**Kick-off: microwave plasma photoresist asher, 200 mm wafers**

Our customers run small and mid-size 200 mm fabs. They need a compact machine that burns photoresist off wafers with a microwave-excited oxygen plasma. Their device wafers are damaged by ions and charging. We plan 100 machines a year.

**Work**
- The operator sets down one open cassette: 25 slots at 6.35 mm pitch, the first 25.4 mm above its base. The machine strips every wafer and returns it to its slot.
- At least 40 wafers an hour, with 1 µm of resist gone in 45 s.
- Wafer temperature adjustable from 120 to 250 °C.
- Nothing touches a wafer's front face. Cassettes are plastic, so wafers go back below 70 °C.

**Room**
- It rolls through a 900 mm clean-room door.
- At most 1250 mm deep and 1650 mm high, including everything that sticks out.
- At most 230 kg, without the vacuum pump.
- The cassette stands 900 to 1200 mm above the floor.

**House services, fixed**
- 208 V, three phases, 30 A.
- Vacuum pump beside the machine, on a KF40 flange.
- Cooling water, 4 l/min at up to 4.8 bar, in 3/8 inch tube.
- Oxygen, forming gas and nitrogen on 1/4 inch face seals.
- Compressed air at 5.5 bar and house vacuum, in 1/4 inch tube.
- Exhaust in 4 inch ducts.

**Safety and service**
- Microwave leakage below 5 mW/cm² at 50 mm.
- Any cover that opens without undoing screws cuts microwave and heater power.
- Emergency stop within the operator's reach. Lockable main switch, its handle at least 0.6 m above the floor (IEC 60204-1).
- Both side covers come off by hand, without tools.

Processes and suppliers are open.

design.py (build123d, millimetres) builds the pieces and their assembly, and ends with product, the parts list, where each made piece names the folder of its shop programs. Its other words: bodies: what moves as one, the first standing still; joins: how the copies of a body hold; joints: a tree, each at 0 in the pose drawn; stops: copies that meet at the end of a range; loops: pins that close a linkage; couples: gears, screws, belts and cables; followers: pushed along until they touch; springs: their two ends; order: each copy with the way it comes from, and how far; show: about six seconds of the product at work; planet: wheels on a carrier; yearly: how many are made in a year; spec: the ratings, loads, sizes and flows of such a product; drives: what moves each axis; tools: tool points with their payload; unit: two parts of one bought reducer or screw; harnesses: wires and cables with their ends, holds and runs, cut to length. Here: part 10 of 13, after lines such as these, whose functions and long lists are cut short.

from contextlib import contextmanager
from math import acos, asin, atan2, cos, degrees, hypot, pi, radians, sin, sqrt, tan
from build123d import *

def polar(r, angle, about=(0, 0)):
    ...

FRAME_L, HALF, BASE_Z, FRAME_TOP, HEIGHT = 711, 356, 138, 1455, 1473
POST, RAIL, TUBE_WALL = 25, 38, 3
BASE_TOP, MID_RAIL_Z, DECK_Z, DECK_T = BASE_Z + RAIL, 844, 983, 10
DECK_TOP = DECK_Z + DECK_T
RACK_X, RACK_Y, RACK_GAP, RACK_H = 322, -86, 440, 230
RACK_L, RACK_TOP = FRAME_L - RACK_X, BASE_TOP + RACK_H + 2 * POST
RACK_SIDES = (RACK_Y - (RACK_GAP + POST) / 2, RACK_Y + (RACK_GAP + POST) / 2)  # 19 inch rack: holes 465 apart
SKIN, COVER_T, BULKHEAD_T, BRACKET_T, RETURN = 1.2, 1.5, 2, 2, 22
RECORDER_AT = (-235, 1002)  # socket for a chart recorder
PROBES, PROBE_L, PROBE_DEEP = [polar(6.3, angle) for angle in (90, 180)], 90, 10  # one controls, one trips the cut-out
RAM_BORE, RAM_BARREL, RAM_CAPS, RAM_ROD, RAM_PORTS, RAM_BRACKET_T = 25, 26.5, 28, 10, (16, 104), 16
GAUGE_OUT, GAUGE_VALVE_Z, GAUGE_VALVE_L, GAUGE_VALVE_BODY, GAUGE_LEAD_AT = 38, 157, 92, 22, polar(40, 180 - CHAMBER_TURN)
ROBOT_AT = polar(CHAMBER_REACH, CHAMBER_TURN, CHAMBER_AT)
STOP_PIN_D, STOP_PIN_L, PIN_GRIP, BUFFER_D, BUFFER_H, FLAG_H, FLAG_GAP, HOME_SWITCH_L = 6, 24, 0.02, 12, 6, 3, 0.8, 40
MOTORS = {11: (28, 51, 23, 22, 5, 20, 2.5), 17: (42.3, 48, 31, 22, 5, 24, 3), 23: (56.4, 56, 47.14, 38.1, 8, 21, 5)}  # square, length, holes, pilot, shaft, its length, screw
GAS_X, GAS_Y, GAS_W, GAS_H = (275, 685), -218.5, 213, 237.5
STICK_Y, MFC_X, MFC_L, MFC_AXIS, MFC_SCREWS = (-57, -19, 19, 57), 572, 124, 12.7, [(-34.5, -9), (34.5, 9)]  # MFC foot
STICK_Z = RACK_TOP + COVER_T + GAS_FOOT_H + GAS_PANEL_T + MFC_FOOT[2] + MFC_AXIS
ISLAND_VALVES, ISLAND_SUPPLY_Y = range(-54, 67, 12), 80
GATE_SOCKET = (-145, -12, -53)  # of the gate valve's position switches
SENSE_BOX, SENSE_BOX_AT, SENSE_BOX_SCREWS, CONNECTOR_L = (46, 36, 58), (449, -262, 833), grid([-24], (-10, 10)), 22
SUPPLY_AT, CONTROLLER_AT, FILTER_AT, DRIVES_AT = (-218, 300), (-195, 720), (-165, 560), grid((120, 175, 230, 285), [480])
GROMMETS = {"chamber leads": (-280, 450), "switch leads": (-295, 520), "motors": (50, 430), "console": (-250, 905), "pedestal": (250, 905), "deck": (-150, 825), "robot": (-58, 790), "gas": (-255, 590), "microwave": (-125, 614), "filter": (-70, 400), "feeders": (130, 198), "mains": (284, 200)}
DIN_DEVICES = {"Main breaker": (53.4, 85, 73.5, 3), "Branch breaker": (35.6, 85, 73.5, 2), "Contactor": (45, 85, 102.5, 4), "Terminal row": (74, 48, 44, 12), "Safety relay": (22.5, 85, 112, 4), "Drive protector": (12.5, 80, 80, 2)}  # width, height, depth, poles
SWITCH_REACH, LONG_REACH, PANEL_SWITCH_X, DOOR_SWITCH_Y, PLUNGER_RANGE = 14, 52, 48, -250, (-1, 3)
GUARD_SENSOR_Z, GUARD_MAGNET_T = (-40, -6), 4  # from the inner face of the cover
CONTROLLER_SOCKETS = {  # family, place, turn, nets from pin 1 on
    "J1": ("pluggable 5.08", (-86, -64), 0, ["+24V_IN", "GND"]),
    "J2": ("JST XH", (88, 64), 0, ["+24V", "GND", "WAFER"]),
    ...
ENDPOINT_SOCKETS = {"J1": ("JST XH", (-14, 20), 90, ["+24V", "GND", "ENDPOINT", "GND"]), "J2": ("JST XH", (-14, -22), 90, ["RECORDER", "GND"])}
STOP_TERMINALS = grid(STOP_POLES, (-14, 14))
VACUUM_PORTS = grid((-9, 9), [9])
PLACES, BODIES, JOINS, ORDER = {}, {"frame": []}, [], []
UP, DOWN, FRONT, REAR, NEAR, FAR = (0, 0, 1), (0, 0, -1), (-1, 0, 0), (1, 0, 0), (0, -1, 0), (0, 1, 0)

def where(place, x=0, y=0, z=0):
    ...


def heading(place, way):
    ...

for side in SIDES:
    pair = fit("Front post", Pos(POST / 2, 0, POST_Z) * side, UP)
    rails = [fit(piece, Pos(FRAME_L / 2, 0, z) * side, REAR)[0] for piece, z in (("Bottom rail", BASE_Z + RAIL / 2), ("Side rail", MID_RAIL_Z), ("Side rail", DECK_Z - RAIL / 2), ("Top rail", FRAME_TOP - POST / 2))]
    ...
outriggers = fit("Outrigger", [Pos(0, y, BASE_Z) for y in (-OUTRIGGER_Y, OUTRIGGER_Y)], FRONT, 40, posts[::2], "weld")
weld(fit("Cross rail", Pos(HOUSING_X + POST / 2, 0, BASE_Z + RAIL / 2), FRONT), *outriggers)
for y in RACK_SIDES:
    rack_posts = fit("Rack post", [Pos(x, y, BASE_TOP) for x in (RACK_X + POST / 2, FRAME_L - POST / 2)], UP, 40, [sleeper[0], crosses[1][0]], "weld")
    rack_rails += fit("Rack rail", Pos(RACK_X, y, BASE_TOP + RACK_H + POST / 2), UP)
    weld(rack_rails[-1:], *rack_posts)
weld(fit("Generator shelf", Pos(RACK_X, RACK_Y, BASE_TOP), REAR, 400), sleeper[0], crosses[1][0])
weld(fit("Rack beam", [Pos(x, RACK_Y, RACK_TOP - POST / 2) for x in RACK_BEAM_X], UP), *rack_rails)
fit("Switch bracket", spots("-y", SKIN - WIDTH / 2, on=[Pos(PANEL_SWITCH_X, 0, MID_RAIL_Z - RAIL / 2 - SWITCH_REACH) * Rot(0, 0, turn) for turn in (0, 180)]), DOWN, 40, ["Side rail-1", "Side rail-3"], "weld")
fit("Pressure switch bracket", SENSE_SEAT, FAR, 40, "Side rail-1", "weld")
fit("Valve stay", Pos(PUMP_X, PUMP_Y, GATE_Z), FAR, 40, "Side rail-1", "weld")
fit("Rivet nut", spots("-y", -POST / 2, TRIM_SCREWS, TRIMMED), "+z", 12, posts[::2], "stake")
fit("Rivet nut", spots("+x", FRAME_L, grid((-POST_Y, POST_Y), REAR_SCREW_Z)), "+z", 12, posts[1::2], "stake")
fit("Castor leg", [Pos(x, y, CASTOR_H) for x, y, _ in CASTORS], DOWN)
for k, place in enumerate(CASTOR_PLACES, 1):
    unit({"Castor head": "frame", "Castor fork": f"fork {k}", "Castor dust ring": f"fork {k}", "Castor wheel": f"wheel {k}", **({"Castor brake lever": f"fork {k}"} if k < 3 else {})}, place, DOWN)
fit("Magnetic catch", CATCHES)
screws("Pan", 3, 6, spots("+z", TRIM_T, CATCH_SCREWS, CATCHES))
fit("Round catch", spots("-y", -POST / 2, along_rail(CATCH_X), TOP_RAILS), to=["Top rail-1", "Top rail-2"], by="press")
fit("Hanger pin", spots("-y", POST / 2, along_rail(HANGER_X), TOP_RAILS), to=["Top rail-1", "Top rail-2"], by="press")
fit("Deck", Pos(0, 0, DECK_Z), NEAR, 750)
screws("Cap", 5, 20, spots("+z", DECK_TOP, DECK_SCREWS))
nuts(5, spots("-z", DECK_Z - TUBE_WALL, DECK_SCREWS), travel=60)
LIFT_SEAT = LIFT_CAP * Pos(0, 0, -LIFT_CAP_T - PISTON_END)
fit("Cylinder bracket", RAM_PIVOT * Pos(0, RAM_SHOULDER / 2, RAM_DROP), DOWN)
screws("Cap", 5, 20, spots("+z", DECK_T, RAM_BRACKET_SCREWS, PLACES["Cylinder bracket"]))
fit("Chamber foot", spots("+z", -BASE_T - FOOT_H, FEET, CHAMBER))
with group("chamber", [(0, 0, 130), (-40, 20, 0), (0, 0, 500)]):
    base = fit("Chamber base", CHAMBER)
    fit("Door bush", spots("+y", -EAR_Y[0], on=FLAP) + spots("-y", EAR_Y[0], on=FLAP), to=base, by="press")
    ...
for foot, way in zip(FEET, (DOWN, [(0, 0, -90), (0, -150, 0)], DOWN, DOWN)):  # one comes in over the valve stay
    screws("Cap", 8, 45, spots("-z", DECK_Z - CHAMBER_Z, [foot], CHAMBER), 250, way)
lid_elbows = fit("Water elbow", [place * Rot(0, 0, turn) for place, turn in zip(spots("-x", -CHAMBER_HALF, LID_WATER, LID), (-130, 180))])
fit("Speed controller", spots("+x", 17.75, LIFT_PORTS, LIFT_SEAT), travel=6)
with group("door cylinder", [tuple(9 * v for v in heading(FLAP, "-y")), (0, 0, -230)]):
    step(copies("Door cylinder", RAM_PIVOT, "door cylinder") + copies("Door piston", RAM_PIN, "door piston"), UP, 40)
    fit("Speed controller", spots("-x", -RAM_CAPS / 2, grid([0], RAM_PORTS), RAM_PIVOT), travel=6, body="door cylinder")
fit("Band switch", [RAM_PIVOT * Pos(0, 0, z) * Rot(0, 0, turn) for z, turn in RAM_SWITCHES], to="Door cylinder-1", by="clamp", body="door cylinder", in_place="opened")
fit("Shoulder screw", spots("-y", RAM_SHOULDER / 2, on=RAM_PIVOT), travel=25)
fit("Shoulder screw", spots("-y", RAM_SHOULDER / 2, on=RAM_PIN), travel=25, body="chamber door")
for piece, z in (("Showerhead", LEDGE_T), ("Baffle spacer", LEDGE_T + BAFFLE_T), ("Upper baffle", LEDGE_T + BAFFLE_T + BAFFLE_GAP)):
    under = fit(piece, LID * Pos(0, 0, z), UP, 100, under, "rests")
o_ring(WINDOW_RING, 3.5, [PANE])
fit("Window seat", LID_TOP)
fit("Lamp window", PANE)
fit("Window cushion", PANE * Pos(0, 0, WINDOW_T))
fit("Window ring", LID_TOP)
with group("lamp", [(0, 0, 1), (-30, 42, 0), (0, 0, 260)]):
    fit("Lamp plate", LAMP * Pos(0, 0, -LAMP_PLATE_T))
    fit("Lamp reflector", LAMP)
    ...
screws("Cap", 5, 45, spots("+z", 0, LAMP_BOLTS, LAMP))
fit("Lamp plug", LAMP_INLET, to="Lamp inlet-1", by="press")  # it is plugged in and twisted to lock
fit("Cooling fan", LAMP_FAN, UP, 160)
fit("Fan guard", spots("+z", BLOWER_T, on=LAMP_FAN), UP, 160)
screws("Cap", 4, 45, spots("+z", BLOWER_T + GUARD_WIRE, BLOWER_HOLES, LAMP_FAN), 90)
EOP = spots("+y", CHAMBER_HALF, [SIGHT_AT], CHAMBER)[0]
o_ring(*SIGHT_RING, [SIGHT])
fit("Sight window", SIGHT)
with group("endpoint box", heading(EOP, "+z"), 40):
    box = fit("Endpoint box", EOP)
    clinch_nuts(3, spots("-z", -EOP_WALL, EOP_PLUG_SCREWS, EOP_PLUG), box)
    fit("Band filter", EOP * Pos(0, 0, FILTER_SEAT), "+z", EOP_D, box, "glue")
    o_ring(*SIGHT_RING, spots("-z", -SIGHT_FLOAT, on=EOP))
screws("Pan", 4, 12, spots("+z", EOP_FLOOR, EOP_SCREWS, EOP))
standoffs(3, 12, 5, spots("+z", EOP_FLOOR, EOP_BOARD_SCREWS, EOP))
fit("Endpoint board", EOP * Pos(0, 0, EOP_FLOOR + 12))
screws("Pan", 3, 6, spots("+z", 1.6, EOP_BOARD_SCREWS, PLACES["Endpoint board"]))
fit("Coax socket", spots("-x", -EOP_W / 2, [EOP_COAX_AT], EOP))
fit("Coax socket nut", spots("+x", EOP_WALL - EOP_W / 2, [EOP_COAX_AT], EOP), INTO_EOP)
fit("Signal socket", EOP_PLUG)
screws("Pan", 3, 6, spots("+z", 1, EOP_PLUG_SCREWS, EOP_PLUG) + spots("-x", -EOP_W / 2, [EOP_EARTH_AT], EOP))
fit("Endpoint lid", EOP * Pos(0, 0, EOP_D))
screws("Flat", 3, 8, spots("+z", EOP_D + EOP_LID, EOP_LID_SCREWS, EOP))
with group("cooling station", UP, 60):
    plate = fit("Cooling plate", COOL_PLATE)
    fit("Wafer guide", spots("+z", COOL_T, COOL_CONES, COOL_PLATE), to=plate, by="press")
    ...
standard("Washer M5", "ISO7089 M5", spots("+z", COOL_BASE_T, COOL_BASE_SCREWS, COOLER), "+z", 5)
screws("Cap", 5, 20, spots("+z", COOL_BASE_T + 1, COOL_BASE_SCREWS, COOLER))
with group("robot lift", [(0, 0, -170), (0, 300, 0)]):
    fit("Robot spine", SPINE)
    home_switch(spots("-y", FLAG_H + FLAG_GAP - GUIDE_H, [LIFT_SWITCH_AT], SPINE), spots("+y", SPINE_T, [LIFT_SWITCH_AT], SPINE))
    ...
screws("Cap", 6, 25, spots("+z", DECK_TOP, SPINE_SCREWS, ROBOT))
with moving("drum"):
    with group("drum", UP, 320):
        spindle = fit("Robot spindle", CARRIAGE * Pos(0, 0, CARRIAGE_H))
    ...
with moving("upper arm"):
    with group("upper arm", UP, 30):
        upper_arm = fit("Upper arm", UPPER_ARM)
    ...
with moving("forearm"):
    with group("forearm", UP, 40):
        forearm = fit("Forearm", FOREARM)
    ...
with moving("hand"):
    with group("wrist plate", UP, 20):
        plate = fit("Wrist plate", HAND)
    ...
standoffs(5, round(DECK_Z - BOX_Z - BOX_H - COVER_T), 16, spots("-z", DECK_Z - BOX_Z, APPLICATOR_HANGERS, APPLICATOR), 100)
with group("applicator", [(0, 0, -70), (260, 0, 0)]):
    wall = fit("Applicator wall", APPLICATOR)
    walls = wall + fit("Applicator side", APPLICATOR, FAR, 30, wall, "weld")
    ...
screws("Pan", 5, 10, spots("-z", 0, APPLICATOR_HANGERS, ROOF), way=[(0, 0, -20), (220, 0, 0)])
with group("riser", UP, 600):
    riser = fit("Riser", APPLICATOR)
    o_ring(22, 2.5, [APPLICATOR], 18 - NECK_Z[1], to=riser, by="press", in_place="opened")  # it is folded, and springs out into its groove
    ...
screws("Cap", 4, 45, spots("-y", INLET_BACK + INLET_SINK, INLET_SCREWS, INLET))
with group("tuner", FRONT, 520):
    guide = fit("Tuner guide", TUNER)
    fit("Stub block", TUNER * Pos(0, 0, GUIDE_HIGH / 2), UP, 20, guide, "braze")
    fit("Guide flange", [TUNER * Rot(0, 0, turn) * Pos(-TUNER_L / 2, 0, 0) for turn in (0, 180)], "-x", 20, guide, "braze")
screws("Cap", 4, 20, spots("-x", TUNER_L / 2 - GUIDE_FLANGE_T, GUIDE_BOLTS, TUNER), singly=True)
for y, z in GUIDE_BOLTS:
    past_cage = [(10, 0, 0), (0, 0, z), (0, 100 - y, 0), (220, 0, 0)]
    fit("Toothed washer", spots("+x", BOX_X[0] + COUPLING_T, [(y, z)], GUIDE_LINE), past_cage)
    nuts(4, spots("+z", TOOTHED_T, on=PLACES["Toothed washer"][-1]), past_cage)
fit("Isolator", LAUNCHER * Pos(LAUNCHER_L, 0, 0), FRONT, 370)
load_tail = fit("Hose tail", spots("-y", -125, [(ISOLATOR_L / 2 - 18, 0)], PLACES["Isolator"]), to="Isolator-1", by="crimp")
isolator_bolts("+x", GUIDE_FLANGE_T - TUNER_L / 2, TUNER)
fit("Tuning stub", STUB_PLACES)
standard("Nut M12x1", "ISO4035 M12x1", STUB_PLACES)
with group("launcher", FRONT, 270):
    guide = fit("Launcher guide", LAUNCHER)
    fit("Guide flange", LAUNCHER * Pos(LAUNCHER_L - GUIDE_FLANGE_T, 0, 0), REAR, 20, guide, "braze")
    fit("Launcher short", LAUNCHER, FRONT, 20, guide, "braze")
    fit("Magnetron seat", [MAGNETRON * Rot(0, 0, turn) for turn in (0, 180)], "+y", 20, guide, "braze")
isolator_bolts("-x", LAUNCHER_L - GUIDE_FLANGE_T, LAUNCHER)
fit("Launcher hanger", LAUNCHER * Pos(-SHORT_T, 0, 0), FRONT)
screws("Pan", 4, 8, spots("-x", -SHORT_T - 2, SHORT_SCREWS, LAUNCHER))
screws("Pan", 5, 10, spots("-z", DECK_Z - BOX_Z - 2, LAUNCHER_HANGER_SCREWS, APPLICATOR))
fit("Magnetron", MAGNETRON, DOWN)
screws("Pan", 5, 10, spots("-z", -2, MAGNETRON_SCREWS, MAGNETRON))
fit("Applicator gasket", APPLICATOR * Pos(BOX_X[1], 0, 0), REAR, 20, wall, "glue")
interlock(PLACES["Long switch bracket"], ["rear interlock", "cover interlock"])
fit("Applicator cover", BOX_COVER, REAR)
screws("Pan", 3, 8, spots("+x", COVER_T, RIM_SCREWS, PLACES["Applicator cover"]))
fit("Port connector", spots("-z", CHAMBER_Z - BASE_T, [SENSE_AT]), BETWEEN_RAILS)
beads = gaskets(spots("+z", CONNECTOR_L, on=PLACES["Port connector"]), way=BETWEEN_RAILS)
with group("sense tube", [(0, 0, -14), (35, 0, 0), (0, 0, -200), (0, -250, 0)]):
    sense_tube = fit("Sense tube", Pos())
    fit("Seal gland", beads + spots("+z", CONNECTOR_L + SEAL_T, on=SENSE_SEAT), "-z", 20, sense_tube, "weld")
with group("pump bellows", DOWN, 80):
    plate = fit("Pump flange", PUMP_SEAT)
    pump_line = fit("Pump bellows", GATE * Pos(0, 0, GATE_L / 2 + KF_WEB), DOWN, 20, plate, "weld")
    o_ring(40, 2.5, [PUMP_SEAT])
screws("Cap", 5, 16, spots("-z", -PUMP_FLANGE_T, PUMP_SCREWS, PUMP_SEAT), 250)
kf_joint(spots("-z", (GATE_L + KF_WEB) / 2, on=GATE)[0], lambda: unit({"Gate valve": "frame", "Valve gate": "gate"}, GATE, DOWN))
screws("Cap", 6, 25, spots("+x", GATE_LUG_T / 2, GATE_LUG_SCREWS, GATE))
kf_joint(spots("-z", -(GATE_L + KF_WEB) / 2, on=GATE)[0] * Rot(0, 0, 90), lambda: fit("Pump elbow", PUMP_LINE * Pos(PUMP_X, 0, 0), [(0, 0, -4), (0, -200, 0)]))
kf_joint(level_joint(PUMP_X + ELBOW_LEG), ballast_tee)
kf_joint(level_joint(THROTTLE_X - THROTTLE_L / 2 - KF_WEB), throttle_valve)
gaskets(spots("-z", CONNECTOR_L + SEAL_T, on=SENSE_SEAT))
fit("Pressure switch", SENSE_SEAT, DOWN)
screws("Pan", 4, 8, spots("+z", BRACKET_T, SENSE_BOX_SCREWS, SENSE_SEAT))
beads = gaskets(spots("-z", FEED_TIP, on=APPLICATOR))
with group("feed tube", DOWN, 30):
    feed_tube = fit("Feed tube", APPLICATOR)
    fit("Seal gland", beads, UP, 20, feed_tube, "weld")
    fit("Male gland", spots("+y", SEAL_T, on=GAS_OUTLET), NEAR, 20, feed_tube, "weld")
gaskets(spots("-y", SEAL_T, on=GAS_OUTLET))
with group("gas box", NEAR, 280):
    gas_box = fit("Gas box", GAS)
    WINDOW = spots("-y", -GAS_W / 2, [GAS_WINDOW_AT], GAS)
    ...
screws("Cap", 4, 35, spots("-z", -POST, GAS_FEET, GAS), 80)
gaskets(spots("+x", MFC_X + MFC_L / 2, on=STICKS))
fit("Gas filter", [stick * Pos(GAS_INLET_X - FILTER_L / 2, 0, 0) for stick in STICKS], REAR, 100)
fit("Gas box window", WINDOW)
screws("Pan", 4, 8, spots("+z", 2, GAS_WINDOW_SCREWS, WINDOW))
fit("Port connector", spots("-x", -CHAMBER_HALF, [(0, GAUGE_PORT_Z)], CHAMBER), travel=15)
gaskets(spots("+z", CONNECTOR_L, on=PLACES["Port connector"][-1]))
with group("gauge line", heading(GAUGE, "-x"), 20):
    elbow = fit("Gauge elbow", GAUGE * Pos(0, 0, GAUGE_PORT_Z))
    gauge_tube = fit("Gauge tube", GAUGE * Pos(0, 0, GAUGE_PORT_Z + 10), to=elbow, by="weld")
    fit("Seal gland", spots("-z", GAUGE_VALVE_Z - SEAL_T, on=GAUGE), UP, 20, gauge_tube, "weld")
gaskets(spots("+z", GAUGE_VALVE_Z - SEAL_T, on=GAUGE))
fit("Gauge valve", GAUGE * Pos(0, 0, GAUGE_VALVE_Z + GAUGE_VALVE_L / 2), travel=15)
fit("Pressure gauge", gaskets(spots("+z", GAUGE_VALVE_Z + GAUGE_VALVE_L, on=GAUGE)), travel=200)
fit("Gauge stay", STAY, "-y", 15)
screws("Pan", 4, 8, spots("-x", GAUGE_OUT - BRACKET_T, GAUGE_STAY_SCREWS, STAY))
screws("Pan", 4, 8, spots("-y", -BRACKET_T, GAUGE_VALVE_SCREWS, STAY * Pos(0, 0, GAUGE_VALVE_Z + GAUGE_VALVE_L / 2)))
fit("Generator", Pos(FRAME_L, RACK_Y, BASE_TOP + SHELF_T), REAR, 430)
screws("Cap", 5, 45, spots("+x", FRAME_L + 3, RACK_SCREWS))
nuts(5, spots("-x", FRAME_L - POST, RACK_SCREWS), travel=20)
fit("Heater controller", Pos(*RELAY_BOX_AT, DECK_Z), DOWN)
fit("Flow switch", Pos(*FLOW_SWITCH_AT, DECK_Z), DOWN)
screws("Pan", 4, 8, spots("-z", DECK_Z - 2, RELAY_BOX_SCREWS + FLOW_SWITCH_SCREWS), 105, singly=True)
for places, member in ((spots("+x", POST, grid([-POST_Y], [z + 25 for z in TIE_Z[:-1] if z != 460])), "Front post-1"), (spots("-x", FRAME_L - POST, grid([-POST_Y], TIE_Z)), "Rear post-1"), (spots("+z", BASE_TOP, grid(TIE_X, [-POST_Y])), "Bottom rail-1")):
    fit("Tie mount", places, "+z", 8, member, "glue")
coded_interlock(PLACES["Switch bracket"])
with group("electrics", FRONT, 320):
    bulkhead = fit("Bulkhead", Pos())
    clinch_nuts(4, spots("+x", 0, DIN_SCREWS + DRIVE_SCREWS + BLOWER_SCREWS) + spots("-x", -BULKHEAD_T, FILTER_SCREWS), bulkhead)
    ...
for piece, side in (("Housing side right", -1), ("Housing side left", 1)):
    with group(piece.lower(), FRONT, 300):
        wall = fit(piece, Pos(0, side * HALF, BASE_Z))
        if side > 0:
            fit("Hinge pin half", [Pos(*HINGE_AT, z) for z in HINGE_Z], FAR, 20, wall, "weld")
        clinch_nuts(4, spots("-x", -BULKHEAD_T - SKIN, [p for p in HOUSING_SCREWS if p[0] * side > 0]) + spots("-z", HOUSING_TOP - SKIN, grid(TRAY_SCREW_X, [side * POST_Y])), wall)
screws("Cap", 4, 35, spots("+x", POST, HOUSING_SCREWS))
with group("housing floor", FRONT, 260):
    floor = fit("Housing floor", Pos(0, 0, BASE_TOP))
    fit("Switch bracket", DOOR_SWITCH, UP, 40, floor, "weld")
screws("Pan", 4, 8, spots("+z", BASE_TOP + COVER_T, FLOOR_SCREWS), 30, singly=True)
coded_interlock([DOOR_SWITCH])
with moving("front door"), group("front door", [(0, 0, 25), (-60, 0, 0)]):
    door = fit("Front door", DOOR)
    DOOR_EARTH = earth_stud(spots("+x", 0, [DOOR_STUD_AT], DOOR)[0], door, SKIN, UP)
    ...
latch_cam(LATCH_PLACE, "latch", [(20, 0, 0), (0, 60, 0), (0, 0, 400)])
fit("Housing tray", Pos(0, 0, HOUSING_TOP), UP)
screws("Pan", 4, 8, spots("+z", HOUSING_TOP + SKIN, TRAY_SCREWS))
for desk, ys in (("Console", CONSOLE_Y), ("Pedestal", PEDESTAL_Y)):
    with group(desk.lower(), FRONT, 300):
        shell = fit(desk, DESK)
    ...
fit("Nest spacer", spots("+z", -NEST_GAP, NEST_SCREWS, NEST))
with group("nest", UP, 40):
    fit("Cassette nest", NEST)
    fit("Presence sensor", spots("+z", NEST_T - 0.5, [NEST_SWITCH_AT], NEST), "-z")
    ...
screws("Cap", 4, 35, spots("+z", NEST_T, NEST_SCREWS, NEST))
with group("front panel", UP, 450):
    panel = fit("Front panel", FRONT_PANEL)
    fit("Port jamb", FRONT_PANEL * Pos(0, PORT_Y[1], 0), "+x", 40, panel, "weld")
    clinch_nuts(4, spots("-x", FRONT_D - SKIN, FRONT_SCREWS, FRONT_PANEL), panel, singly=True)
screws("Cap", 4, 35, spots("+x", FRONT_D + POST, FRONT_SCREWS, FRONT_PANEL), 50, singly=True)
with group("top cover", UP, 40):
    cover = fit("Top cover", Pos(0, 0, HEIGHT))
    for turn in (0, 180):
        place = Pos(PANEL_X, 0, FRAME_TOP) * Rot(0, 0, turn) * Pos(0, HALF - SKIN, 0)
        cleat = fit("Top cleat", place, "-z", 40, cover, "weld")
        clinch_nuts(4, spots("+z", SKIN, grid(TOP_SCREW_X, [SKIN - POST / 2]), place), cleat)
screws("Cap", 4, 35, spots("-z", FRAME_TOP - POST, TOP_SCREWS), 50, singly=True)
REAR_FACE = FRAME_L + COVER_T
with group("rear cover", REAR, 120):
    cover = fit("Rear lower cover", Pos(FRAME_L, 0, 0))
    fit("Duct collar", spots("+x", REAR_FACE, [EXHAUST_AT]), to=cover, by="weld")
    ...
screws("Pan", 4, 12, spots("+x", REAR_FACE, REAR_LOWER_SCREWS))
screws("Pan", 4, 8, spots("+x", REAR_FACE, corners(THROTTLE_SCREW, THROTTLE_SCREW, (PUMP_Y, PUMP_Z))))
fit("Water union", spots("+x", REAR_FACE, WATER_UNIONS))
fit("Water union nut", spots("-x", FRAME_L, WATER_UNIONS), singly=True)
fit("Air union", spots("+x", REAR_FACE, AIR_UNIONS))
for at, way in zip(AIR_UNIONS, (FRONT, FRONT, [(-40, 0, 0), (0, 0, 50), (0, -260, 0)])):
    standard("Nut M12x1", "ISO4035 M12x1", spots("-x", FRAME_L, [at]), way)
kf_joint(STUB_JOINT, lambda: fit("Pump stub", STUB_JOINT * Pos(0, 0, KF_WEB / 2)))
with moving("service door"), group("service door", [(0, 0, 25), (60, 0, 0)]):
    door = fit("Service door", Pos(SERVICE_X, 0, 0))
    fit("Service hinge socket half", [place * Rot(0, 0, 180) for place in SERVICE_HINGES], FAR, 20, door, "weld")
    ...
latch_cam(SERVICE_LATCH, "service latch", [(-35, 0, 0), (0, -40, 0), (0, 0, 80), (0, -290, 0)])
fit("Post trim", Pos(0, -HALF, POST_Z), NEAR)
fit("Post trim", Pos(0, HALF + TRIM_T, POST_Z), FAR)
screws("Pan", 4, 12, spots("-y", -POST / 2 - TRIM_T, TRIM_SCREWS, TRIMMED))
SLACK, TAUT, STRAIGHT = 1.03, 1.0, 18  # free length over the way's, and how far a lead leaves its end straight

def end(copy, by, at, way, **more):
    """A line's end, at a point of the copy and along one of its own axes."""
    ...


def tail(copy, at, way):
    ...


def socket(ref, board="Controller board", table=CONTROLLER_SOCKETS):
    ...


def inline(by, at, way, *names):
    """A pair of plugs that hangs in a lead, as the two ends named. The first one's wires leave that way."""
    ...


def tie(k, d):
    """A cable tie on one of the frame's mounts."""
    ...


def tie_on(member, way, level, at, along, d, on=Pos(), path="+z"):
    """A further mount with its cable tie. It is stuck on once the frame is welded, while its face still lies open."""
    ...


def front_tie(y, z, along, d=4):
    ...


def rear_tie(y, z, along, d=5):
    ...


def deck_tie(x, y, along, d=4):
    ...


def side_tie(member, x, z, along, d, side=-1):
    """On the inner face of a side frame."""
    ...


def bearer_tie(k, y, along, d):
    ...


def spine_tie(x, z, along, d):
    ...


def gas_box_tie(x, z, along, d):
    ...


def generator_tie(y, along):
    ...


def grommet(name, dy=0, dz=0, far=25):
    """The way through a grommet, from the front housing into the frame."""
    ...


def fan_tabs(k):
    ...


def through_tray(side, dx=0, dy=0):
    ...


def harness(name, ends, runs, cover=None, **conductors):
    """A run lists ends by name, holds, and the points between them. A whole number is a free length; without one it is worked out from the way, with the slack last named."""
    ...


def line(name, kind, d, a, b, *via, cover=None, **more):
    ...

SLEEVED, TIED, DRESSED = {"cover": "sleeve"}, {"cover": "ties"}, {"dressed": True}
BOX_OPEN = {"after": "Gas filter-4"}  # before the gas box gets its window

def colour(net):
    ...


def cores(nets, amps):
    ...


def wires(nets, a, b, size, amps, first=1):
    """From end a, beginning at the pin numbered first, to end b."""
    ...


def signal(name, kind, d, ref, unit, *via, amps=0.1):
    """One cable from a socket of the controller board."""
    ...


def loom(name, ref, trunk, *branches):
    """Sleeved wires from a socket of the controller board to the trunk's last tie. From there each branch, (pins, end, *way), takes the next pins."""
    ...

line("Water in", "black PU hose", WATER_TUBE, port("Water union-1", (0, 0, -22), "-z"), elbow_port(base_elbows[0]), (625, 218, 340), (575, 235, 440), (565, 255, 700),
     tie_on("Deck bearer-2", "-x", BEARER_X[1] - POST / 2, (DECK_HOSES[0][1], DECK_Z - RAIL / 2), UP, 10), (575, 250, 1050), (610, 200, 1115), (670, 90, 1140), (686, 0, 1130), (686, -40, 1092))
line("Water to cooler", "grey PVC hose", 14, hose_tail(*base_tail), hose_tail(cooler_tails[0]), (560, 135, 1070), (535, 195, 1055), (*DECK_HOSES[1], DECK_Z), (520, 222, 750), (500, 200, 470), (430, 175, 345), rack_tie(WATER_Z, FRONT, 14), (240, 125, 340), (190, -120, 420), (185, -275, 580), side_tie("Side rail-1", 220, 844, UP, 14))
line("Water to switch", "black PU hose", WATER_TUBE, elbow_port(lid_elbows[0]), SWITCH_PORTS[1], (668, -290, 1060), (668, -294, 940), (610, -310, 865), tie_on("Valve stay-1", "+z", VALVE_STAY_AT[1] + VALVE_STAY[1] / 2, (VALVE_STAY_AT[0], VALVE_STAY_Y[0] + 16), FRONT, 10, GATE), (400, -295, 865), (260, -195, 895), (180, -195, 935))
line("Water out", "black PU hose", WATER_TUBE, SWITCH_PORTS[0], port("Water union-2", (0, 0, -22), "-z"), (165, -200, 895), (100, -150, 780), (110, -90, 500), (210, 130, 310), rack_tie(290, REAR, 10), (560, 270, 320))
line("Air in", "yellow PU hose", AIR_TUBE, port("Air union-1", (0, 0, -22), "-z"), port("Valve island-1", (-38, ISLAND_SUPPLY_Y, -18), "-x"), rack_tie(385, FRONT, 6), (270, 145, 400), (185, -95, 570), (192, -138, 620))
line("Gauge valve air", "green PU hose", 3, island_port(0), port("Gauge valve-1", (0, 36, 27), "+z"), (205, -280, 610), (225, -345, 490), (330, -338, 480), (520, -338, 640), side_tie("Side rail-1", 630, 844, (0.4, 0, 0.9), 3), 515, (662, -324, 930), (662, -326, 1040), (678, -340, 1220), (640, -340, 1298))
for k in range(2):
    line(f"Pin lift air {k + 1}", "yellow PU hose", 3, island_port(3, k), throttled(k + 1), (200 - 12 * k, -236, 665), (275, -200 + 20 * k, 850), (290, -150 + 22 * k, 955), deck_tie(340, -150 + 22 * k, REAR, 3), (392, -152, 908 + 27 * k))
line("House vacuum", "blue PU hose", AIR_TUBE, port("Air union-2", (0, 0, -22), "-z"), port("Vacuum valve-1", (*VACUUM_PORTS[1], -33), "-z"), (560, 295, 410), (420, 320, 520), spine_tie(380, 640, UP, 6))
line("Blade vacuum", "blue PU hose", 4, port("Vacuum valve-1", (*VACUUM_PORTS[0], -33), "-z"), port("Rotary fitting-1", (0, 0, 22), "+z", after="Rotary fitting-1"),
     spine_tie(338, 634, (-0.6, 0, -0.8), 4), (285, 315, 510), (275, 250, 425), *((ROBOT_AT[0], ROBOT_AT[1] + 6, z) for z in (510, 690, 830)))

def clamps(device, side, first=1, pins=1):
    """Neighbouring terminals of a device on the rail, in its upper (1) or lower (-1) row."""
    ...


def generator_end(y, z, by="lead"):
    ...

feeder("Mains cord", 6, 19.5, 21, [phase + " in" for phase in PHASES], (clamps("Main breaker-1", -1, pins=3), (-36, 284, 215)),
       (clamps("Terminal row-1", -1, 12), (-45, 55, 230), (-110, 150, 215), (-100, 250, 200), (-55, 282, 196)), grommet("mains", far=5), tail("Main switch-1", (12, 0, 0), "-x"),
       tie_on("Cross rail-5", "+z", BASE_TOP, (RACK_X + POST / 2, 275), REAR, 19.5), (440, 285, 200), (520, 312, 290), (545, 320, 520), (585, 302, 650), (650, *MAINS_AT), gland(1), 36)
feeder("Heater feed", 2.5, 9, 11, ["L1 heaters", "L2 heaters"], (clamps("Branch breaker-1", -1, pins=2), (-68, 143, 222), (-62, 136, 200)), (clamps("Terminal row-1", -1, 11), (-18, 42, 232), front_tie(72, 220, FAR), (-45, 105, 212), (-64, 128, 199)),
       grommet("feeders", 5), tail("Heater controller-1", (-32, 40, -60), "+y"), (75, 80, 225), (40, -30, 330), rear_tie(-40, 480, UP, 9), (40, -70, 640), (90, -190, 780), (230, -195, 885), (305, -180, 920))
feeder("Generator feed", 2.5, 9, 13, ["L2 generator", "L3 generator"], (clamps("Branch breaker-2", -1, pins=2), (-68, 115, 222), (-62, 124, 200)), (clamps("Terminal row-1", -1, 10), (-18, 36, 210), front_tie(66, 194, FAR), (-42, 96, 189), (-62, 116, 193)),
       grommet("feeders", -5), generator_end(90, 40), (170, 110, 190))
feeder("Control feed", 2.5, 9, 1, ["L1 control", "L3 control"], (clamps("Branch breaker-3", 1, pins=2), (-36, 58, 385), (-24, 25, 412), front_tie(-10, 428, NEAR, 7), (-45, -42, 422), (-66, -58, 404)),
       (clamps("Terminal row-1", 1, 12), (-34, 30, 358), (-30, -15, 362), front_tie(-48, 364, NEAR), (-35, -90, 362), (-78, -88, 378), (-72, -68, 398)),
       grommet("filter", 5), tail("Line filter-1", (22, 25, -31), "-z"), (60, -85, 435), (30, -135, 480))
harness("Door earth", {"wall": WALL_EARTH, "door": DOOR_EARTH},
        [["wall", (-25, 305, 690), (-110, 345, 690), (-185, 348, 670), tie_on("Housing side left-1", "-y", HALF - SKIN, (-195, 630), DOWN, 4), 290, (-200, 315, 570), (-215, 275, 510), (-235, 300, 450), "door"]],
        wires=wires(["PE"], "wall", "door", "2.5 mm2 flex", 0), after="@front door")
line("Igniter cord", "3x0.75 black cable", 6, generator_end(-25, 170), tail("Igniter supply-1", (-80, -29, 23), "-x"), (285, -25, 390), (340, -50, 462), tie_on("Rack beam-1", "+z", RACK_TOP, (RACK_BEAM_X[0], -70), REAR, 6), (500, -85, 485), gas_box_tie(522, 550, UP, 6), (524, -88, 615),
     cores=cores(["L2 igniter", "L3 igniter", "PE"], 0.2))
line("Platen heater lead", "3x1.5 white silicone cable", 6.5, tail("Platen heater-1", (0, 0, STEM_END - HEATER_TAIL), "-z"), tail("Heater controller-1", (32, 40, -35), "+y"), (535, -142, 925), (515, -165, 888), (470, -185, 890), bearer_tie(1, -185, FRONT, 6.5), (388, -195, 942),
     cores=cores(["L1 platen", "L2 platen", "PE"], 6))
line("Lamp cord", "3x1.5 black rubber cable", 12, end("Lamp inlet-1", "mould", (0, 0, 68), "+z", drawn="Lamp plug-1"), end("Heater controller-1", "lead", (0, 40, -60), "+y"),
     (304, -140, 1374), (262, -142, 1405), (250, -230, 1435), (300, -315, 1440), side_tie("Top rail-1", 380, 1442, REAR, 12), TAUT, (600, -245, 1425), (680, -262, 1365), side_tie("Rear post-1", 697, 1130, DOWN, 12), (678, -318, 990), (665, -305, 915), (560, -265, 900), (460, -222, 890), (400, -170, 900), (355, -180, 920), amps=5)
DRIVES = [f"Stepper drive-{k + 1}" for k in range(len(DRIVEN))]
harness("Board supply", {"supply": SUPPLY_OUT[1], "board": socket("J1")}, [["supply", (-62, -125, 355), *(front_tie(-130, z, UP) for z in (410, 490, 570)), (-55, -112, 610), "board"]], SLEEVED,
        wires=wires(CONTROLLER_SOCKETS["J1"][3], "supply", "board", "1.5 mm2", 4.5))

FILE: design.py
harness("Drive supply", {"protector": clamps("Drive protector-1", 1, pins=2), "row": clamps("Terminal row-1", -1, 1, 2), "in": clamps("Contactor-1", 1), "out": clamps("Contactor-2", 1)},
        [["protector", 234, (-48, -38, 362), (-92, -34, 345), (-96, -30, 280), (-60, -24, 246), (-28, -21, 250), "row"],
         ["protector", 179, (-30, -32, 360), (-9, 0, 350), front_tie(120, 355, FAR, 3), 127, (-14, 180, 362), (-36, 212, 370), "in"],
         ["out", 86, (-38, 168, 368), (-14, 150, 376), front_tie(120, 378, NEAR, 3), 261, (-10, 60, 362), (-30, 20, 345), (-58, 0, 320), (-56, -8, 262), (-30, -17, 250), "row"]], DRESSED,
        wires=[[net, a, b, f"1.5 mm2 {colour(net)}", 6] for net, a, b in (("+24V limited", "protector.1", "in.1"), ("+24V drives", "out.1", "row.1"), ("GND", "protector.2", "row.2"))])
harness("Drive link", {"first": clamps("Contactor-1", -1), "second": clamps("Contactor-2", -1)}, [["first", 83, (-38, 213, 236), (-28, 195, 232), (-38, 177, 236), "second"]], DRESSED,
        wires=wires(["+24V linked"], "first", "second", "1.5 mm2", 6))
for k, (drive, (y, z)) in enumerate(zip(DRIVES, DRIVES_AT)):
    harness(f"Drive supply {k + 1}", {"row": clamps("Terminal row-1", 1, 2 * k + 1, 2), "drive": end(drive, "pluggable 5.08 2", (-76, 0, 0), "-x", row=FAR, keyed="any may take any place")},
            [["row", (-14, 12 * k - 10, 385 - 8 * k), front_tie(85, 408, FAR) if not k else (-20, 85, 400 - 4 * k), (-28, y - 5, 406), (-95, y, 408), (-125, y, 445), (-122, y, z), "drive"]], SLEEVED, wires=wires(["+24V drives", "GND"], "row", "drive", "1.5 mm2", 1.5))
loom("Drive signals", "J16", [(-55, -85, 670), (-35, -62, 650), front_tie(-55, 612, (0, 0.5, -0.87), 6), front_tie(0, 585, FAR, 6), front_tie(70, 585, FAR, 6)],
     *((3, end(drive, "pluggable 3.81 3", (-76, 0, 25), "-x", row=FAR, keyed="coding pins"), (-40, y - 10, 580), (-110, y, 555), (-122, y, 520)) for drive, (y, _) in zip(DRIVES, DRIVES_AT)))


def motor_cable(k, motor, at, way, *via):
    """From a motor through the middle grommet to its drive."""
    (y, z), (drive_y, drive_z) = polar(5.5, 90 * k, GROMMETS["motors"]), DRIVES_AT[k - 1]
    phases = [[f"{motor} {phase}", str(pin), str(pin), colour, 2] for pin, (phase, colour) in enumerate((("A+", "black"), ("A-", "green"), ("B+", "red"), ("B-", "blue")), 1)]
    line(motor, "4x0.5 screened robot cable", 6, end(f"{motor}-1", "lead", at, way), end(f"Stepper drive-{k}", "pluggable 5.08 4", (-76, 0, -25), "-x", row=FAR, fitted_in_place=True, keyed="coding pins"),
         *via, (35, y, z), (-35, y, z), (-125 - 10 * k, y + 25, z + 10), (-135 - 8 * k, drive_y - 15, drive_z - 25), cores=phases)


motor_cable(1, "Lift motor", (0, -28.2, -45), "-y", (370, 185, 480), tie_on("Rack rail-2", "+z", RACK_TOP - POST, (RACK_X + 15, RACK_SIDES[1]), (-0.8, -0.6, 0), 6), 640, (130, 60, 440))
motor_cable(2, "Turn motor", (-28.2, 0, -45), "-x", 580, (85, 185, 780), (55, 250, 730), (40, 280, 630), (15, 230, 560), rear_tie(150, 540, NEAR, 6), (35, 85, 525), (75, 55, 480))
motor_cable(3, "Reach motor", (0, 0, -48), "-z", 890, (*ROBOT_AT, 820), (*ROBOT_AT, 680), (250, 215, 570), (215, 270, 460), (285, 235, 365), tie_on("Rack post-3", "-x", RACK_X, (RACK_SIDES[1], 360), NEAR, 6), (280, 85, 375), (130, 55, 415))
motor_cable(4, "Throttle motor", (0, 0, -MOTORS[11][1]), "-z", (685, -198, 905), bearer_tie(2, -150, FRONT, 6), (540, -115, 870), (450, -104, 730), *(gas_box_tie(x, z, (-0.6, 0, -0.8), 6) for x, z in ((410, 660), (326, 548))), (250, -60, 480), (110, 45, 435))


# ---- Sensors, valves and interlocks
CHAIN_AMPS, CHANNEL_AMPS = 1.5, 0.05  # safety relay, contactors, lift brake and valve island; an input of the relay
HANK_AT, HANK_R, HANK_TURNS = (160, 402), (112, 214), 2  # the leads' service length, for sliding the chamber out


def lead(name, kind, d, source, ref, u, length, *via, amps=0.1):
    """From the chamber down the rear post, across to the hank in the front bay and through a grommet to the controller board."""
    plug, corner = socket(ref), [(663, 7 * u - 322, z) for z in (1005, 815)] + [(676, 6 * u - 344, 760)]
    across = [(x, 5 * u - 346, z) for x, z in ((672, 660 - 75 * u), (560 + 25 * u, 450 - 55 * u), (450 + 70 * u, 250 - 20 * u), (415 + 85 * u, 186))]
    rounds = [(polar(1 - 0.1 * u - 0.002 * k, -90 - 15 * k), 11 * u - 338 + 0.22 * k) for k in range(24 * HANK_TURNS + 1)]
    hank = [(HANK_AT[0] + HANK_R[0] * x, y, HANK_AT[1] + HANK_R[1] * z - 10 * u) for (x, z), y in rounds]
    onward = [(60, -330, 425), *grommet("chamber leads", *polar(6, 90 * u), 45)[::-1], (-80, -275, 510), (-80, plug["at"][1], 650)]
    rail, post = tie(18 + u, d), tie(3 - u, d)
    runs = [["a", *via, *corner, tie(13 - u, d), *across, rail], [rail, length, (300, 5 * u - 345, 186), *hank, (70, -330, 215 - 12 * u), (36, -342, 330 - 65 * u), post], [post, *onward, "b"]]
    harness(name, {"a": source, "b": plug}, runs, [None, DRESSED, None], cables=[{"kind": kind, "d": d, "from": "a", "to": "b", "cores": cores(CONTROLLER_SOCKETS[ref][3], amps)}])


lead("Endpoint lead", "4x0.25 grey screened signal cable", 5, end("Signal socket-1", "D-sub 9", (0, 0, 7), "+z"), "J10", 0, 2470, 560, (540, -342, 1045), (630, -335, 1030))
lead("Gauge lead", "4x0.25 grey screened signal cable", 5, tail("Pressure gauge-1", (*GAUGE_LEAD_AT, 120), "-z"), "J11", 1, 2275, TAUT, (606, -315, 1330), (620, -345, 1240), (645, -338, 1090))
plug, mate = inline("Mini-Fit 2", (555, -336, 1160), (-0.4, 0, 0.9), "Thermostat tail.b", "Thermostat lead.a")
harness("Thermostat tail", {"a": tail("Lamp thermostat-1", (5, 0, 19), "+z"), "b": plug}, [["a", 225, (503, -288, 1316), (488, -325, 1298), (505, -338, 1247), (536, -337, 1203), "b"]], {"cover": "twisted"},
        wires=[[net, f"a.{pin}", f"b.{pin}", "AWG24 PTFE white", CHAIN_AMPS] for pin, net in enumerate(CONTROLLER_SOCKETS["J12"][3], 1)])
lead("Thermostat lead", "2x0.25 grey signal cable", 4, mate, "J12", 2, 2125, TAUT, (580, -332, 1110), (640, -318, 1040), amps=CHAIN_AMPS)

# The switches under the chamber end in plugs that hang in front of the gas box. From there one bundle runs behind the hank to the controller board.
HANGING = {"J18": ("M12 4", (428, -346, 465), (0.3, 0, 0.95), 5), "J7": ("Mini-Fit 2x4", (487, -346, 530), UP, 6.5), "J19": ("Mini-Fit 2", (523, -346, 540), UP, 4), "J20": ("Mini-Fit 2", (561, -346, 556), (0.4, 0, 0.9), 4)}
TAILS = ("Gate switch tail.b", "Cylinder switches.plug", "Atmosphere switch tail.b", "Vacuum switch tail.b")
PLUGS = {ref: inline(by, at, way, name, f"Switch leads.plug {ref}") for name, (ref, (by, at, way, _)) in zip(TAILS, HANGING.items())}
line("Gate switch tail", "4x0.25 grey signal cable", 5, end("Gate valve-1", "D-sub 9", GATE_SOCKET, "-z", row=FAR), PLUGS["J18"][0], 325, (391, -250, 712), (400, -325, 705), (425, -346, 620), (446, -346, 540), cores=cores(CONTROLLER_SOCKETS["J18"][3], 0.1))
for name, ref, x, *way in (("Atmosphere", "J19", -12, (460, -290, 735), (495, -338, 695), (520, -346, 620)), ("Vacuum", "J20", 5, (490, -290, 735), (550, -338, 692), (580, -346, 620))):
    line(f"{name} switch tail", "2x0.25 black cable", 4.5, tail("Pressure switch-1", (x, 0, -SENSE_BOX[2]), "-z"), PLUGS[ref][0], TAUT, *way, cores=cores(CONTROLLER_SOCKETS[ref][3], 0.1))
REEDS = {**{f"slot {k}": (tail(f"Slot switch-{k}", (-2, 0, 8), "-x"), (500 + 5 * k, -168, 918), (510 + 6 * k, -152, 912 + 10 * k)) for k in (1, 2)},
         **{f"band {k}": (tail(f"Band switch-{k}", (RAM_BARREL / 2 + 3.5, 0, 11), "+z"), (410, -25, 935), (380, -20, 885 + 38 * k)) for k in (1, 2)}}
lift_tie, ram_tie = tie_on("Lift cylinder-1", "+y", 17.75, (0, -30), REAR, 5, LIFT_SEAT), bearer_tie(1, -65, FAR, 4)
harness("Cylinder switches", {"plug": PLUGS["J7"][0], **{key: unit for key, (unit, *_) in REEDS.items()}},
        [["plug", TAUT, (490, -340, 690), (488, -300, 790), (494, -255, 865), (503, -190, 912), lift_tie], [lift_tie, (435, -170, 918), (420, -120, 922), ram_tie], *([lift_tie if "slot" in key else ram_tie, *way, key] for key, (_, *way) in REEDS.items())], TIED,
        wires=[wire for k, key in enumerate(REEDS) for wire in wires(CONTROLLER_SOCKETS["J7"][3][2 * k : 2 * k + 2], "plug", key, "AWG24 flex", 0.1, 2 * k + 1)])
gather, board_tie = tie_on("Rack post-1", "-y", RACK_SIDES[0] - POST / 2, (RACK_X + POST / 2, 232), FRONT, 12), front_tie(-322, 640, UP, 12)
foot_tie = rear_tie(-305, 380, UP, 12)
harness("Switch leads", {**{f"plug {ref}": PLUGS[ref][1] for ref in HANGING}, **{ref: socket(ref) for ref in HANGING}},
        [*([f"plug {ref}", length, (at[0] - 25, -346, 400), (at[0] / 2 + 175, -344, 262), gather] for length, (ref, (_, at, _, _)) in zip((228, 370, 405, 445), HANGING.items())),
         [gather, (295, -328, 232), (250, -280, 232), (170, -245, 240), (80, -260, 265), (20, -295, 320), foot_tie],
         [foot_tie, (50, -300, 450), *grommet("switch leads")[::-1], (-50, -312, 560), board_tie],
         *([board_tie, (-40, -332, z + 20), (-85, -322, z + 22), (-85, -300, z), ref] for ref in HANGING for z in [socket(ref)["at"][2]])], [None] * len(HANGING) + [TIED] * 2 + [None] * len(HANGING),
        cables=[{"kind": f"{len(CONTROLLER_SOCKETS[ref][3])}x0.25 grey signal cable", "d": d, "from": f"plug {ref}", "to": ref, "cores": cores(CONTROLLER_SOCKETS[ref][3], 0.1)} for ref, (*_, d) in HANGING.items()])
for ref, piece in (("J1", "Signal socket"), ("J2", "Coax socket")):
    harness(piece, {"board": socket(ref, "Endpoint board", ENDPOINT_SOCKETS), "socket": end(piece + "-1", "solder", (0, 0, -8), "-z")}, [["board", 50, tuple(where(EOP, -22, ENDPOINT_SOCKETS[ref][1][1], 42)), "socket"]],
            wires=wires(ENDPOINT_SOCKETS[ref][3], "board", "socket", "AWG24", 0.05), after="Signal socket-1")
COIL_AT, COIL_R, COIL_TURNS = (320, -275), 66, 4
coil = [(*polar(COIL_R - k / 3, -90 - 45 * k, COIL_AT), DECK_TOP + 3 + 0.45 * k) for k in range(8 * COIL_TURNS - 2)]
coil_tie = tie_on("Deck-1", "+z", DECK_TOP, (570, -300), (0.8, 0.6, 0), 5)
harness("Recorder lead", {"a": end("Coax socket-1", "BNC", (0, 0, 6), "+z"), "b": {"on": "Coax socket-2", "by": "solder", "at": (REAR_FACE - 8, *RECORDER_AT), "out": FRONT}},
        [["a", 1840, (475, -322, 1085), (470, -325, 1025), (410, -338, 1000), *coil, (450, -322, 1002), (535, -326, 1001), coil_tie], [coil_tie, 190, (610, -215, 1000), (670, *RECORDER_AT), "b"]], [DRESSED, None],
        cables=[{"kind": "black coax", "d": 5, "from": "a", "to": "b", "amps": 0.01}])
signal("Wafer sensor lead", "3x0.25 black sensor cable", 3.5, "J2", tail("Presence sensor-1", (0, 0, -26), "-z"), *through_tray(-1, 8, -10), *grommet("console", -5), (31, -230, 950), (31, -222, 1010), (24, -212, 1075), (45, -207, 1125), (90, -205, 1145))
signal("Display lead", "4x0.25 grey screened signal cable", 5, "J3", tail("Touch display-1", (0, -90, -32), "-z"), *through_tray(-1, -11, -3), amps=0.7)
signal("Cassette sensor lead", "3x0.25 black sensor cable", 3.5, "J4", tail("Presence sensor-2", (0, 0, -26), "-z"), (-65, -215, 795), (-60, -60, 820), front_tie(30, 825, FAR), front_tie(170, 825, FAR), (-50, 230, 815), *through_tray(1, -8, -6), (-120, 228, 980))
loom("Fans", "J6", [(-52, -205, 790), (-30, -196, 808), front_tie(-182, 812, FAR)],
     (2, fan_tabs(2), (-42, -150, 806), (-45, -100, 796), (-25, -70, 778), front_tie(-66, 755, DOWN), (-15, -62, 730)),
     (2, fan_tabs(1), (-25, -168, 818), *grommet("deck", -6), (50, -240, 850), *(side_tie("Side rail-2", x, 964, REAR, 3) for x in (110, 190)),
      (265, -326, 945), (295, -326, 875), side_tie("Side rail-1", 350, 850, REAR, 3), (410, -324, 885), (465, -326, 945), side_tie("Side rail-2", 520, 964, REAR, 3),
      (585, -320, 930), (630, -308, 925), (662, -290, 950), (664, -282, 1010), (698, -290, 1060), (702, -300, 1160), side_tie("Rear post-1", 697, 1250, UP, 3), (690, -285, 1325), (650, -235, 1335)))
probe_tie = bearer_tie(1, -100, REAR, 7)
PROBE_TAILS = {key: tail(f"Thermocouple-{k}", (0, 0, PROBE_DEEP - PROBE_L), "-z") for k, key in enumerate(("control", "limit"), 1)}
harness("Thermocouple lead", {"board": socket("J9"), "cut-out": tail("Heater controller-1", (-5, 40, -25), "+y"), **PROBE_TAILS},
        [["board", (-65, -125, 805), *grommet("deck", 6), (110, -135, 900), deck_tie(210, -120, REAR), deck_tie(320, -104, REAR), (380, -100, 942), probe_tie],
         [probe_tie, (495, -104, 918), (524, -130, 928), "control"], [probe_tie, (510, -96, 912), (548, -125, 925), "limit"], ["cut-out", (346, -160, 952), (368, -112, 940), probe_tie]],
        cables=[{"kind": "2x0.25 green type K extension cable", "d": 3.5, "from": probe, "to": to, "cores": [[net, str(pin), str(pin), colour, 0.001] for pin, (net, colour) in enumerate(zip(nets, ("green", "white")), 1)]}
                for probe, to, nets in (("control", "board", CONTROLLER_SOCKETS["J9"][3]), ("limit", "cut-out", ["LIMIT_PLUS", "LIMIT_MINUS"]))])
signal("Valve lead", "14x0.25 grey cable", 7.9, "J13", tail("Valve island-1", (-19, ISLAND_SUPPLY_Y + 7.5, 0), "+y"), (-70, -235, 640), (-65, -255, 598), *grommet("gas", -5), (120, -180, 610), (200, -72, 645), (245, -80, 641), amps=0.4)
loom("Flow controllers", "J14", [(-60, -195, 630), *grommet("gas", 5), (130, -220, 540), (250, GAS_Y + STICK_Y[3] + 4, STICK_Z), (310, GAS_Y + STICK_Y[3] + 4, STICK_Z), (370, -130, 600), *(tie_on("Gas box back-1", "-y", GAS_Y + GAS_W / 2 - COVER_T, at, REAR, 6) | BOX_OPEN for at in ((440, 605), (545, 605)))],
     *((4, end(f"{gas} controller-1", "mould", (15, 0, 115), "+z", **BOX_OPEN), (580, -140, 630), (587, GAS_Y + y + 20, 658)) for gas, y in zip(("Oxygen", "Forming gas", "Nitrogen"), STICK_Y)))
loom("Microwave", "J15", [(-55, -130, 635), *grommet("microwave"), (120, -110, 560), (270, -110, 420), generator_tie(-110, REAR)],
     (3, generator_end(-160, 170), (395, -135, 410), generator_tie(-160, FRONT), (300, -160, 390)),
     (2, tail("Plasma photocell-1", (0, 0, -26), "-z"), (405, -80, 450), (460, -10, 475), (555, 24, 510)),
     (2, tail("Bulb fan-1", (-40, 0, 12), "-x"), (400, -70, 450), (460, 80, 530)))
loom("Heater control", "J8", [(-55, -146, 805), *grommet("deck", 0, -6), (50, -200, 920), deck_tie(105, -225, REAR)],
     (3, tail("Heater controller-1", (-53, 20, -25), "-x"), deck_tie(215, -228, REAR)), (2, tail("Flow switch-1", (0, 15, -18), "+y"), (150, -228, 968)))
line("Heater permit", "2x0.25 grey signal cable", 4, tail("Flow switch-1", (11, 0, -18), "+x"), tail("Heater controller-1", (-53, -15, -18), "-x"), cores=cores(["PERMIT A", "PERMIT B"], 0.05))
HOME_LEADS = [tail(f"Home switch-{k}", (0, 0, -HOME_SWITCH_L - 4), "-z") for k in (1, 2, 3)]
loom("Robot", "J17", [(-58, -80, 770), *grommet("robot"), (40, -20, 792), *(rear_tie(y, 790, FAR, 7) for y in (80, 165, 250)), (60, 315, 785), (200, 318, 720), spine_tie(295, 705, REAR, 7)],
     (3, HOME_LEADS[0], (330, 335, 702), (336, 352, 688)),
     (3, HOME_LEADS[1], (320, 325, 690), spine_tie(315, 640, DOWN, 3), (295, 318, 550), (275, 270, 510), (295, 238, 580), (300, 241, 690)),
     (3, HOME_LEADS[2], (318, 332, 692), spine_tie(293, 640, DOWN, 3), (270, 310, 530), (255, 240, 470), *((ROBOT_AT[0] - 6, ROBOT_AT[1], z) for z in (550, 690, 830)), (360, 222, 910)),
     (4, tail("Vacuum valve-1", (*VACUUM_PORTS[0], 52), "+z"), (330, 320, 722), spine_tie(336, 770, UP, 4), (342, 320, 820)),
     (2, tail("Lift motor-1", (0, 25, -75), "+y"), (345, 340, 660), (368, 335, 520)))
STOP_SCREWS = {str(pin): where(STOP, x, y, -47) for pin, (x, y) in enumerate(STOP_TERMINALS, 1)}

GUARDS = {"stop": end("Stop button contacts-1", "screw", (0, 0, -47), "-z", pins=STOP_SCREWS),
          **{name: tail(f"Interlock sensor-{k}", (0, 0, GUARD_SENSOR_Z[0]), "-z") for name, k in (("left", 2), ("door", 3), ("right", 1))},
          **{name: end(f"Interlock switch-{k}", "spade 4.8", (0, 0, -38), "-z", row=heading(PLACES["Interlock switch"][k - 1], "+x"), pitch=8) for k, name in enumerate(("rear", "applicator"), 1)}}
PERMITS = {"key": end("Key switch-1", "solder", (0, 0, -28), "-z"), "magnetron": tail("Magnetron-1", (0, -54, -37), "-y"), "bulb": tail("Applicator thermostat-1", (5, 0, 19), "+z"),
           "chamber": tail("Chamber thermostat-1", (5, 0, 19), "+z"), "exhaust": end("Exhaust switch-1", "screw", (-14, 0, 28), "-x", row=FAR, pitch=5)}
right_tie, left_tie, relay_tie = front_tie(-215, 825, FAR, 7), front_tie(200, 790, FAR, 6), front_tie(318, 430, DOWN, 6)
lid_ties = [tie_on("Gas box lid-1", "+z", RACK_TOP + GAS_H + COVER_T, (x, -135), REAR, 5) for x in (320, 400, 480)]
wall_ties = [tie_on("Housing side right-1", "+y", SKIN - HALF, (-115, z), DOWN, 5) for z in (700, 560, 420, 280)]


def to_the_side(side, name):
    """From the front housing to a side panel's switch."""
    return [*through_tray(side, 8, 8), *grommet(name, 5), (PANEL_SWITCH_X, side * 248, 870), (PANEL_SWITCH_X, side * 262, 815)]


def control_clamps(device, side):
    """The four small terminals on the front step of a device on the rail, above (1) or below (-1)."""
    _, high, deep, _ = DIN_DEVICES[device.rsplit("-", 1)[0]]
    return end(device, "ferrule", (14.5 - deep, 0, side * high / 4), "+z" if side > 0 else "-z", row=FAR, pitch=5)


def in_series(nets, start, contacts, finish, amps, first=1):
    """The wires of a loop through one contact of each end named."""
    pins = [start, *(f"{name}.{pin}" for name in contacts for pin in (first, first + 1)), finish]
    return [[net, a, b, f"AWG22 {colour(net)}", amps] for net, a, b in zip(nets, pins[::2], pins[1::2])]


safety_wires = in_series(["LAMP_COOL", *(f"PERMIT{k}" for k in range(1, len(PERMITS))), "READY"], "board.1", PERMITS, "relay.1", CHAIN_AMPS)
for letter, first in (("A", 1), ("B", 3)):
    safety_wires += in_series([f"GUARD_{letter}{k}" for k in range(len(GUARDS) + 1)], f"channels.{first}", GUARDS, f"channels.{first + 1}", CHANNEL_AMPS, first)
for net, a, b, amps in (("GND", "relay.2", "board.2", 0.6), ("SAFE", "relay.3", "board.3", 1), ("START", "key.3", "relay.4", CHANNEL_AMPS)):
    safety_wires += in_series([net], a, [], b, amps)
harness("Interlocks", {"board": socket("J5"), "channels": clamps("Safety relay-1", 1, pins=4), "relay": control_clamps("Safety relay-1", 1), **GUARDS, **PERMITS},
        [["board", (-45, -245, 805), (-20, -245, 822), right_tie], [right_tie, (-45, -170, 840), (-45, -60, 830), front_tie(20, 790, FAR, 6), front_tie(110, 790, FAR, 6), left_tie],
         [right_tie, (-35, -195, 818), *through_tray(-1, -5, 10), (-30, -315, 960), "key"], [right_tie, (-30, -200, 812), *to_the_side(-1, "console"), "right"],
         [right_tie, (-40, -180, 828), *grommet("deck", 0, 6), (150, -130, 800), lid_ties[0]], [lid_ties[0], (260, -130, 705), (190, -85, 700), "magnetron"], lid_ties,
         [lid_ties[-1], (560, -125, 760), "applicator"], [lid_ties[-1], (545, -120, 740), (590, -100, 850), "rear"], [lid_ties[-1], (540, -128, 745), (590, -120, 860), (622, -108, 905), "bulb"],
         [lid_ties[-1], (535, -122, 745), (562, -92, 860), (562, -84, 950), "chamber"],
         [right_tie, (-30, -195, 835), (-45, -240, 840), (-80, -330, 810), wall_ties[0], TAUT, *wall_ties[1:], SLACK, (-120, -300, 200), (-150, -250, 192), "door"],
         [left_tie, (-40, 245, 800), *through_tray(1, -8, 8), (-130, 285, 970), "stop"], [left_tie, (-30, 250, 800), *to_the_side(1, "pedestal"), "left"],
         [left_tie, (-35, 240, 805), *through_tray(1, 8, -8), *grommet("pedestal", -5), (70, 300, 870), *(side_tie("Side rail-3", x, MID_RAIL_Z, REAR, 4, 1) for x in (130, 260, 440, 540)), (590, 305, 785), "exhaust"],
         [left_tie, (-12, 285, 785), *(front_tie(318, z, DOWN, 6) for z in (745, 640, 535)), relay_tie], [relay_tie, (-35, 321, 390), "channels"], [relay_tie, (-45, 318, 402), (-92, 322, 368), "relay"]], SLEEVED,
        wires=safety_wires)
CONTACTORS = {name: control_clamps(f"Contactor-{k}", -1) for k, name in enumerate(("first", "second"), 1)}  # coil on 1 and 2, mirror contact on 3 and 4
coil_fork = {"at": (-95, 275, 240), "along": NEAR}
